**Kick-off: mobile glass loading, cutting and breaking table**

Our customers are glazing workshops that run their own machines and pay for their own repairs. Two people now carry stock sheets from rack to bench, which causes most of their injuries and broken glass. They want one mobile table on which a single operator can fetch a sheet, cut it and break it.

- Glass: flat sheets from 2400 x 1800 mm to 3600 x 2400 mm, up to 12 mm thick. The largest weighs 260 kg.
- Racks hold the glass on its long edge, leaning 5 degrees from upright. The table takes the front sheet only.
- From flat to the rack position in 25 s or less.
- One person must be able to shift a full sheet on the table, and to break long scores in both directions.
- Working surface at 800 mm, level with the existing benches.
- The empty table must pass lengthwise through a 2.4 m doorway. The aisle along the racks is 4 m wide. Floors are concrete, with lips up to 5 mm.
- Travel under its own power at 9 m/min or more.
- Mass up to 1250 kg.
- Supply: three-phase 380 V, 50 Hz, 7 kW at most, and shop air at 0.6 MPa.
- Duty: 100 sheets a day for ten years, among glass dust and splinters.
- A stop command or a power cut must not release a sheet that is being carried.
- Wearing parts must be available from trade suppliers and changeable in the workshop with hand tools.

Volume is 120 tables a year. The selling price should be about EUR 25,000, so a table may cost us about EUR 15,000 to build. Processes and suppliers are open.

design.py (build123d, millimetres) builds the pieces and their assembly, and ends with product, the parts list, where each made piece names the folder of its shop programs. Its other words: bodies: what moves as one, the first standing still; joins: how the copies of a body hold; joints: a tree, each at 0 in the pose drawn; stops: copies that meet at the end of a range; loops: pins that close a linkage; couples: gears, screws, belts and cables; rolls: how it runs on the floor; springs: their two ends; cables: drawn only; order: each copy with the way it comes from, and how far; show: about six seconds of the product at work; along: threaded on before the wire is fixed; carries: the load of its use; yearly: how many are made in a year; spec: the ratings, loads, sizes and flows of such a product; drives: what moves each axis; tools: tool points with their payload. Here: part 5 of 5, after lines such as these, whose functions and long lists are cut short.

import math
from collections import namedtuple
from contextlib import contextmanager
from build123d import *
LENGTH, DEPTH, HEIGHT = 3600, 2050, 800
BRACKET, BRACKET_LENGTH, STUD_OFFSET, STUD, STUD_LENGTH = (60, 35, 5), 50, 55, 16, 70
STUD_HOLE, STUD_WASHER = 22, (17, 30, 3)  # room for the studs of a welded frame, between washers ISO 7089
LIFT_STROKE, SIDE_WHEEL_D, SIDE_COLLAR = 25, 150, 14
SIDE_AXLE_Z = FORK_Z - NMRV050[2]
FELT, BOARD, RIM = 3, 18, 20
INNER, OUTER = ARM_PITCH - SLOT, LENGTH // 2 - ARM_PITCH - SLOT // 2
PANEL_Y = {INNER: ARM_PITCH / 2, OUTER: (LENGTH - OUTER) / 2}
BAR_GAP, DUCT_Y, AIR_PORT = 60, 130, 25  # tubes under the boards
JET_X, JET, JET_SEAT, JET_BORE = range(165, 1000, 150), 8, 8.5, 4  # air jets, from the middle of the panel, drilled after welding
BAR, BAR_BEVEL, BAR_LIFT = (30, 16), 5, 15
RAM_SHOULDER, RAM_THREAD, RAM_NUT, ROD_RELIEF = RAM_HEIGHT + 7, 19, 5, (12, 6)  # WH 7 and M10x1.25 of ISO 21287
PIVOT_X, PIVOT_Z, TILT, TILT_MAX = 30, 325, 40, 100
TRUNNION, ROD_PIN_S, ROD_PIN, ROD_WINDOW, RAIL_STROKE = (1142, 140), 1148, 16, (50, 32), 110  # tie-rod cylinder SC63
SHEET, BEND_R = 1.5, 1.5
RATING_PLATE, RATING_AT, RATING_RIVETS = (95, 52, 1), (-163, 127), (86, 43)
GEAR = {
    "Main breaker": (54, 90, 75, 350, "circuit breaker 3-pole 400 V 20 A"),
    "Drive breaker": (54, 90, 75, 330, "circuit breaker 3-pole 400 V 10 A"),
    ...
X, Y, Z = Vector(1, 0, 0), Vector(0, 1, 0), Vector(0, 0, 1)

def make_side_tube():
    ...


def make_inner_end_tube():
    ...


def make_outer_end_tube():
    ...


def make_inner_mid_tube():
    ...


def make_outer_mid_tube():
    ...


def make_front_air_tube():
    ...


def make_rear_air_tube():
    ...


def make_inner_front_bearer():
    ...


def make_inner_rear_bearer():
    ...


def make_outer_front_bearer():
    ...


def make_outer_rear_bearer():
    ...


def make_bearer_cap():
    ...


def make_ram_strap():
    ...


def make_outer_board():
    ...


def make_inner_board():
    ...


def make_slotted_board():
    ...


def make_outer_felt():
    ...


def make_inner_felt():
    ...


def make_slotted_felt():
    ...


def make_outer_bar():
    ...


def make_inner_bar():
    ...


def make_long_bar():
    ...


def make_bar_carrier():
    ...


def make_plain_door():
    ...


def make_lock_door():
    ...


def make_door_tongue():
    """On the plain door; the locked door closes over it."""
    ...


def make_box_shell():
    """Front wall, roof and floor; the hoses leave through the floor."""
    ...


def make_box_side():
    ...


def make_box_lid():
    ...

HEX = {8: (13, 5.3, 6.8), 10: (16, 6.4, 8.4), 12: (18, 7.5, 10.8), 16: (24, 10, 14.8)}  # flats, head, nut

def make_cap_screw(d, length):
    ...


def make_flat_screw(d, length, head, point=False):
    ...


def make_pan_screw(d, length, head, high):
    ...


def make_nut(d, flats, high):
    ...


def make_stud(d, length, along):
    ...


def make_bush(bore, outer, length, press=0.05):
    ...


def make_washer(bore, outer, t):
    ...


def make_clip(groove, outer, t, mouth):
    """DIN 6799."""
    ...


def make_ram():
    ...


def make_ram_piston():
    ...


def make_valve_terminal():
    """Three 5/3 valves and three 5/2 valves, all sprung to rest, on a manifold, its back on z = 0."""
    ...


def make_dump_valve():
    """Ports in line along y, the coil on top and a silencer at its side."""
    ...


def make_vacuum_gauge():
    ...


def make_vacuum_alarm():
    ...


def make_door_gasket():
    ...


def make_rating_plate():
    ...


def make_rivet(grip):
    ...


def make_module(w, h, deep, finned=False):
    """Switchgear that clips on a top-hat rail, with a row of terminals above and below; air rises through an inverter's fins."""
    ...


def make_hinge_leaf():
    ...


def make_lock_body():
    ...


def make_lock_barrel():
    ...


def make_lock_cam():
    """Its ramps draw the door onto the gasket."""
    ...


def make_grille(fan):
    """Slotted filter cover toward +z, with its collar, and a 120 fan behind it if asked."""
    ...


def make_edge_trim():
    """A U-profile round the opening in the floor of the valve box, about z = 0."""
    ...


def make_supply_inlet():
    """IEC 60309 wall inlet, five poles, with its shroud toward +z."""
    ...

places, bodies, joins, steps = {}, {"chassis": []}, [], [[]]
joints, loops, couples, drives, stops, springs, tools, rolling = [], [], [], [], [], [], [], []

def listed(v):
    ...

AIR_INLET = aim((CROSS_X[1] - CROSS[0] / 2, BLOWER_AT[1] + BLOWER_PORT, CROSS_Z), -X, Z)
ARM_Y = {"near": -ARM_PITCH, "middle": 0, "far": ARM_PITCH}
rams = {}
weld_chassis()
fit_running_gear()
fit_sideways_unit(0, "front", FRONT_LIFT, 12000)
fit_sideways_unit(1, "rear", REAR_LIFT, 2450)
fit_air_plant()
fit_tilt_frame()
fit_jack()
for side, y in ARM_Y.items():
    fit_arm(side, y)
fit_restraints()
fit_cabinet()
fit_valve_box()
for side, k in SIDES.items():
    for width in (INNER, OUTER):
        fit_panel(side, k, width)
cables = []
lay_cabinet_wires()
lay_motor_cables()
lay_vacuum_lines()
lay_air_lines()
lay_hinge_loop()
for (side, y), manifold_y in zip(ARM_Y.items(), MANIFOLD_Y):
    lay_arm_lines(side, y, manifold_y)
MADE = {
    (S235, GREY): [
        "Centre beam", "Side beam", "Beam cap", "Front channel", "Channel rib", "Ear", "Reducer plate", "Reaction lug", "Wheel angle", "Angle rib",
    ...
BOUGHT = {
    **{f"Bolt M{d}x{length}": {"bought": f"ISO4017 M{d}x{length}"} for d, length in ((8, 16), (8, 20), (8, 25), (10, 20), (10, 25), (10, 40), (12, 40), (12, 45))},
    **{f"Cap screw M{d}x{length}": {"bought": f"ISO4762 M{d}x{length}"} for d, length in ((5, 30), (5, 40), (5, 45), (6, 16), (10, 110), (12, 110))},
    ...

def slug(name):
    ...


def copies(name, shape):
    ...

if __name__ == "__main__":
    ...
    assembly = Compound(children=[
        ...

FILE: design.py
        *copies("Radio receiver", make_module(*GEAR["Radio receiver"][:3])),  # Radio receiver
        *copies("Terminal strip", make_module(*GEAR["Terminal strip"][:3])),  # Terminal strip
        *copies("Filter fan", make_grille(fan=True)),  # Filter fan
        *copies("Tapping screw", make_pan_screw(4.2, 13, 8, 3.5)),  # Tapping screw
        *copies("Outlet filter", make_grille(fan=False)),  # Outlet filter
        *copies("Supply inlet", make_supply_inlet()),  # Supply inlet
        *copies("Lock door", make_lock_door()),  # Lock door
        *copies("Hinge leaf", make_hinge_leaf()),  # Hinge leaf
        *copies("Lock body", make_lock_body()),  # Lock body
        *copies("Lock barrel", make_lock_barrel()),  # Lock barrel
        *copies("Lock nut", make_nut(19, 24, 4)),  # Lock nut
        *copies("Lock cam", make_lock_cam()),  # Lock cam
        *copies("Hinge clip", make_clip(4, 9, 0.7, 3.3)),  # Hinge clip
        *copies("Plain door", make_plain_door()),  # Plain door
        *copies("Door tongue", make_door_tongue()),  # Door tongue
        *copies("Door gasket", make_door_gasket()),  # Door gasket
        *copies("Rating plate", make_rating_plate()),  # Rating plate
        *copies("Rivet", make_rivet(SHEET + RATING_PLATE[2])),  # Rivet
        *copies("Box shell", make_box_shell()),  # Box shell
        *copies("Box side", make_box_side()),  # Box side
        *copies("Edge trim", make_edge_trim()),  # Edge trim
        *copies("Valve terminal", make_valve_terminal()),  # Valve terminal
        *copies("Dump valve", make_dump_valve()),  # Dump valve
        *copies("Cap screw M6x16", make_cap_screw(6, 16)),  # Cap screw M6x16
        *copies("Box lid", make_box_lid()),  # Box lid
        *copies("Vacuum gauge", make_vacuum_gauge()),  # Vacuum gauge
        *copies("Vacuum alarm", make_vacuum_alarm()),  # Vacuum alarm
        *copies("Alarm nut", make_nut(22, 28, 6)),  # Alarm nut
        *copies("Side tube", make_side_tube()),  # Side tube
        *copies("Inner end tube", make_inner_end_tube()),  # Inner end tube
        *copies("Inner mid tube", make_inner_mid_tube()),  # Inner mid tube
        *copies("Front air tube", make_front_air_tube()),  # Front air tube
        *copies("Inner front bearer", make_inner_front_bearer()),  # Inner front bearer
        *copies("Bearer cap", make_bearer_cap()),  # Bearer cap
        *copies("Stud", make_stud(STUD, STUD_LENGTH, -Z)),  # Stud
        *copies("Rear air tube", make_rear_air_tube()),  # Rear air tube
        *copies("Inner rear bearer", make_inner_rear_bearer()),  # Inner rear bearer
        *copies("Ram strap", make_ram_strap()),  # Ram strap
        *copies("Nut M16", make_nut(16, *HEX[16][::2])),  # Nut M16
        *copies("Washer M16", make_washer(*STUD_WASHER)),  # Washer M16
        *copies("Inner bar", make_inner_bar()),  # Inner bar
        *copies("Bar carrier", make_bar_carrier()),  # Bar carrier
        *copies("Wood screw", make_flat_screw(4, 20, 8, point=True)),  # Wood screw
        *copies("Ram", make_ram()),  # Ram
        *copies("Ram piston", make_ram_piston()),  # Ram piston
        *copies("Ram nut", make_nut(10, 16, RAM_NUT)),  # Ram nut
        *copies("Long bar", make_long_bar()),  # Long bar
        *copies("Slotted board", make_slotted_board()),  # Slotted board
        *copies("Flat screw M5x30", make_flat_screw(5, 30, 11.2)),  # Flat screw M5x30
        *copies("Air insert", make_bush(JET_BORE, JET, BOARD + 3, -0.1)),  # Air insert
        *copies("Slotted felt", make_slotted_felt()),  # Slotted felt
        *copies("Outer end tube", make_outer_end_tube()),  # Outer end tube
        *copies("Outer mid tube", make_outer_mid_tube()),  # Outer mid tube
        *copies("Outer front bearer", make_outer_front_bearer()),  # Outer front bearer
        *copies("Outer rear bearer", make_outer_rear_bearer()),  # Outer rear bearer
        *copies("Outer bar", make_outer_bar()),  # Outer bar
        *copies("Outer board", make_outer_board()),  # Outer board
        *copies("Outer felt", make_outer_felt()),  # Outer felt
        *copies("Inner board", make_inner_board()),  # Inner board
        *copies("Inner felt", make_inner_felt()),  # Inner felt
    ])  # fmt: skip

LIFTS, GLASS = ["front lift", "rear lift"], 2550  # GLASS: weight of a sheet 3600 x 2400 x 12, in newtons
RAILS, BARS = [f"{side} rail lift" for side in ARM_Y], [name for name in rams if name != "long bar"]

product = {
    "name": "Mobile glass loading, cutting and breaking table",
    "yearly": 120,
    "pieces": {**{name: {"folder": slug(name), "material": material, "finish": finish} for (material, finish), names in MADE.items() for name in names}, **BOUGHT},
    "bodies": bodies,
    "joins": joins,
    "joints": joints,
    "stops": stops,
    "loops": loops,
    "couples": couples,
    "springs": springs,
    "drives": drives,
    "tools": tools,
    "rolls": {"along": [-1, 0, 0], "wheels": rolling},  # it also rolls along y, on the side wheels with the lifts right down
    "cables": cables,
    "order": steps[0],  # each weldment is painted before bushes, rivet nuts and bought parts go in
    "show": [
        {"move": dict.fromkeys(LIFTS, SIDE_AXLE_Z - SIDE_WHEEL_D / 2), "seconds": 0.3},
        {"move": {"front side wheel": 180, "rear side wheel": -180}, "seconds": 0.5},
        {"move": dict.fromkeys(LIFTS, 0), "seconds": 0.3},
        {"move": {"tilt": TILT_MAX - TILT - 1, **dict.fromkeys(RAILS, RAIL_STROKE)}, "seconds": 1.2},
        {"move": {"roll": 300}, "seconds": 0.6},
        {"move": dict.fromkeys(RAILS, 0), "seconds": 0.4},
        {"move": {"roll": 0}, "seconds": 0.6},
        {"move": dict.fromkeys(RAILS, RAIL_STROKE), "seconds": 0.4},  # the rails are out before the sheet swings toward the table's edge
        {"move": {"tilt": 0.1 - TILT}, "seconds": 1.2},
        {"move": dict.fromkeys(RAILS, 0), "seconds": 0.4},
        {"move": dict.fromkeys(BARS, BAR_LIFT), "seconds": 0.3},
        {"move": {**dict.fromkeys(BARS, 0), "long bar": BAR_LIFT}, "seconds": 0.3},
        {"move": {"long bar": 0}, "seconds": 0.3},
    ],
    "carries": [
        {"on": [f"Cup rubber-{i + 1}" for i in range(len(places["Cup rubber"]))], "newtons": GLASS},
        {"on": ["Slotted felt-1", "Inner felt-1", "Outer felt-1", "Outer felt-2"], "newtons": GLASS},
    ],
    "spec": {
        "grams": 1100000,
        "size": [None, LENGTH, None],
        "volts": 380,
        "watts": 7000,
        "work": [{"drive": "push tube", "by": "motor", "out": "tilt", "travel": TILT_MAX, "newtons": 4200000, "rated": 25000}],
        "flows": [{"of": "air", "bar": 0.04, "in": listed(AIR_INLET.position - X * 20), "out": [DEPTH / 2 + JET_X[4], PANEL_Y[INNER] + DUCT_Y, HEIGHT - 5], "bore": JET_BORE}],
    },
}
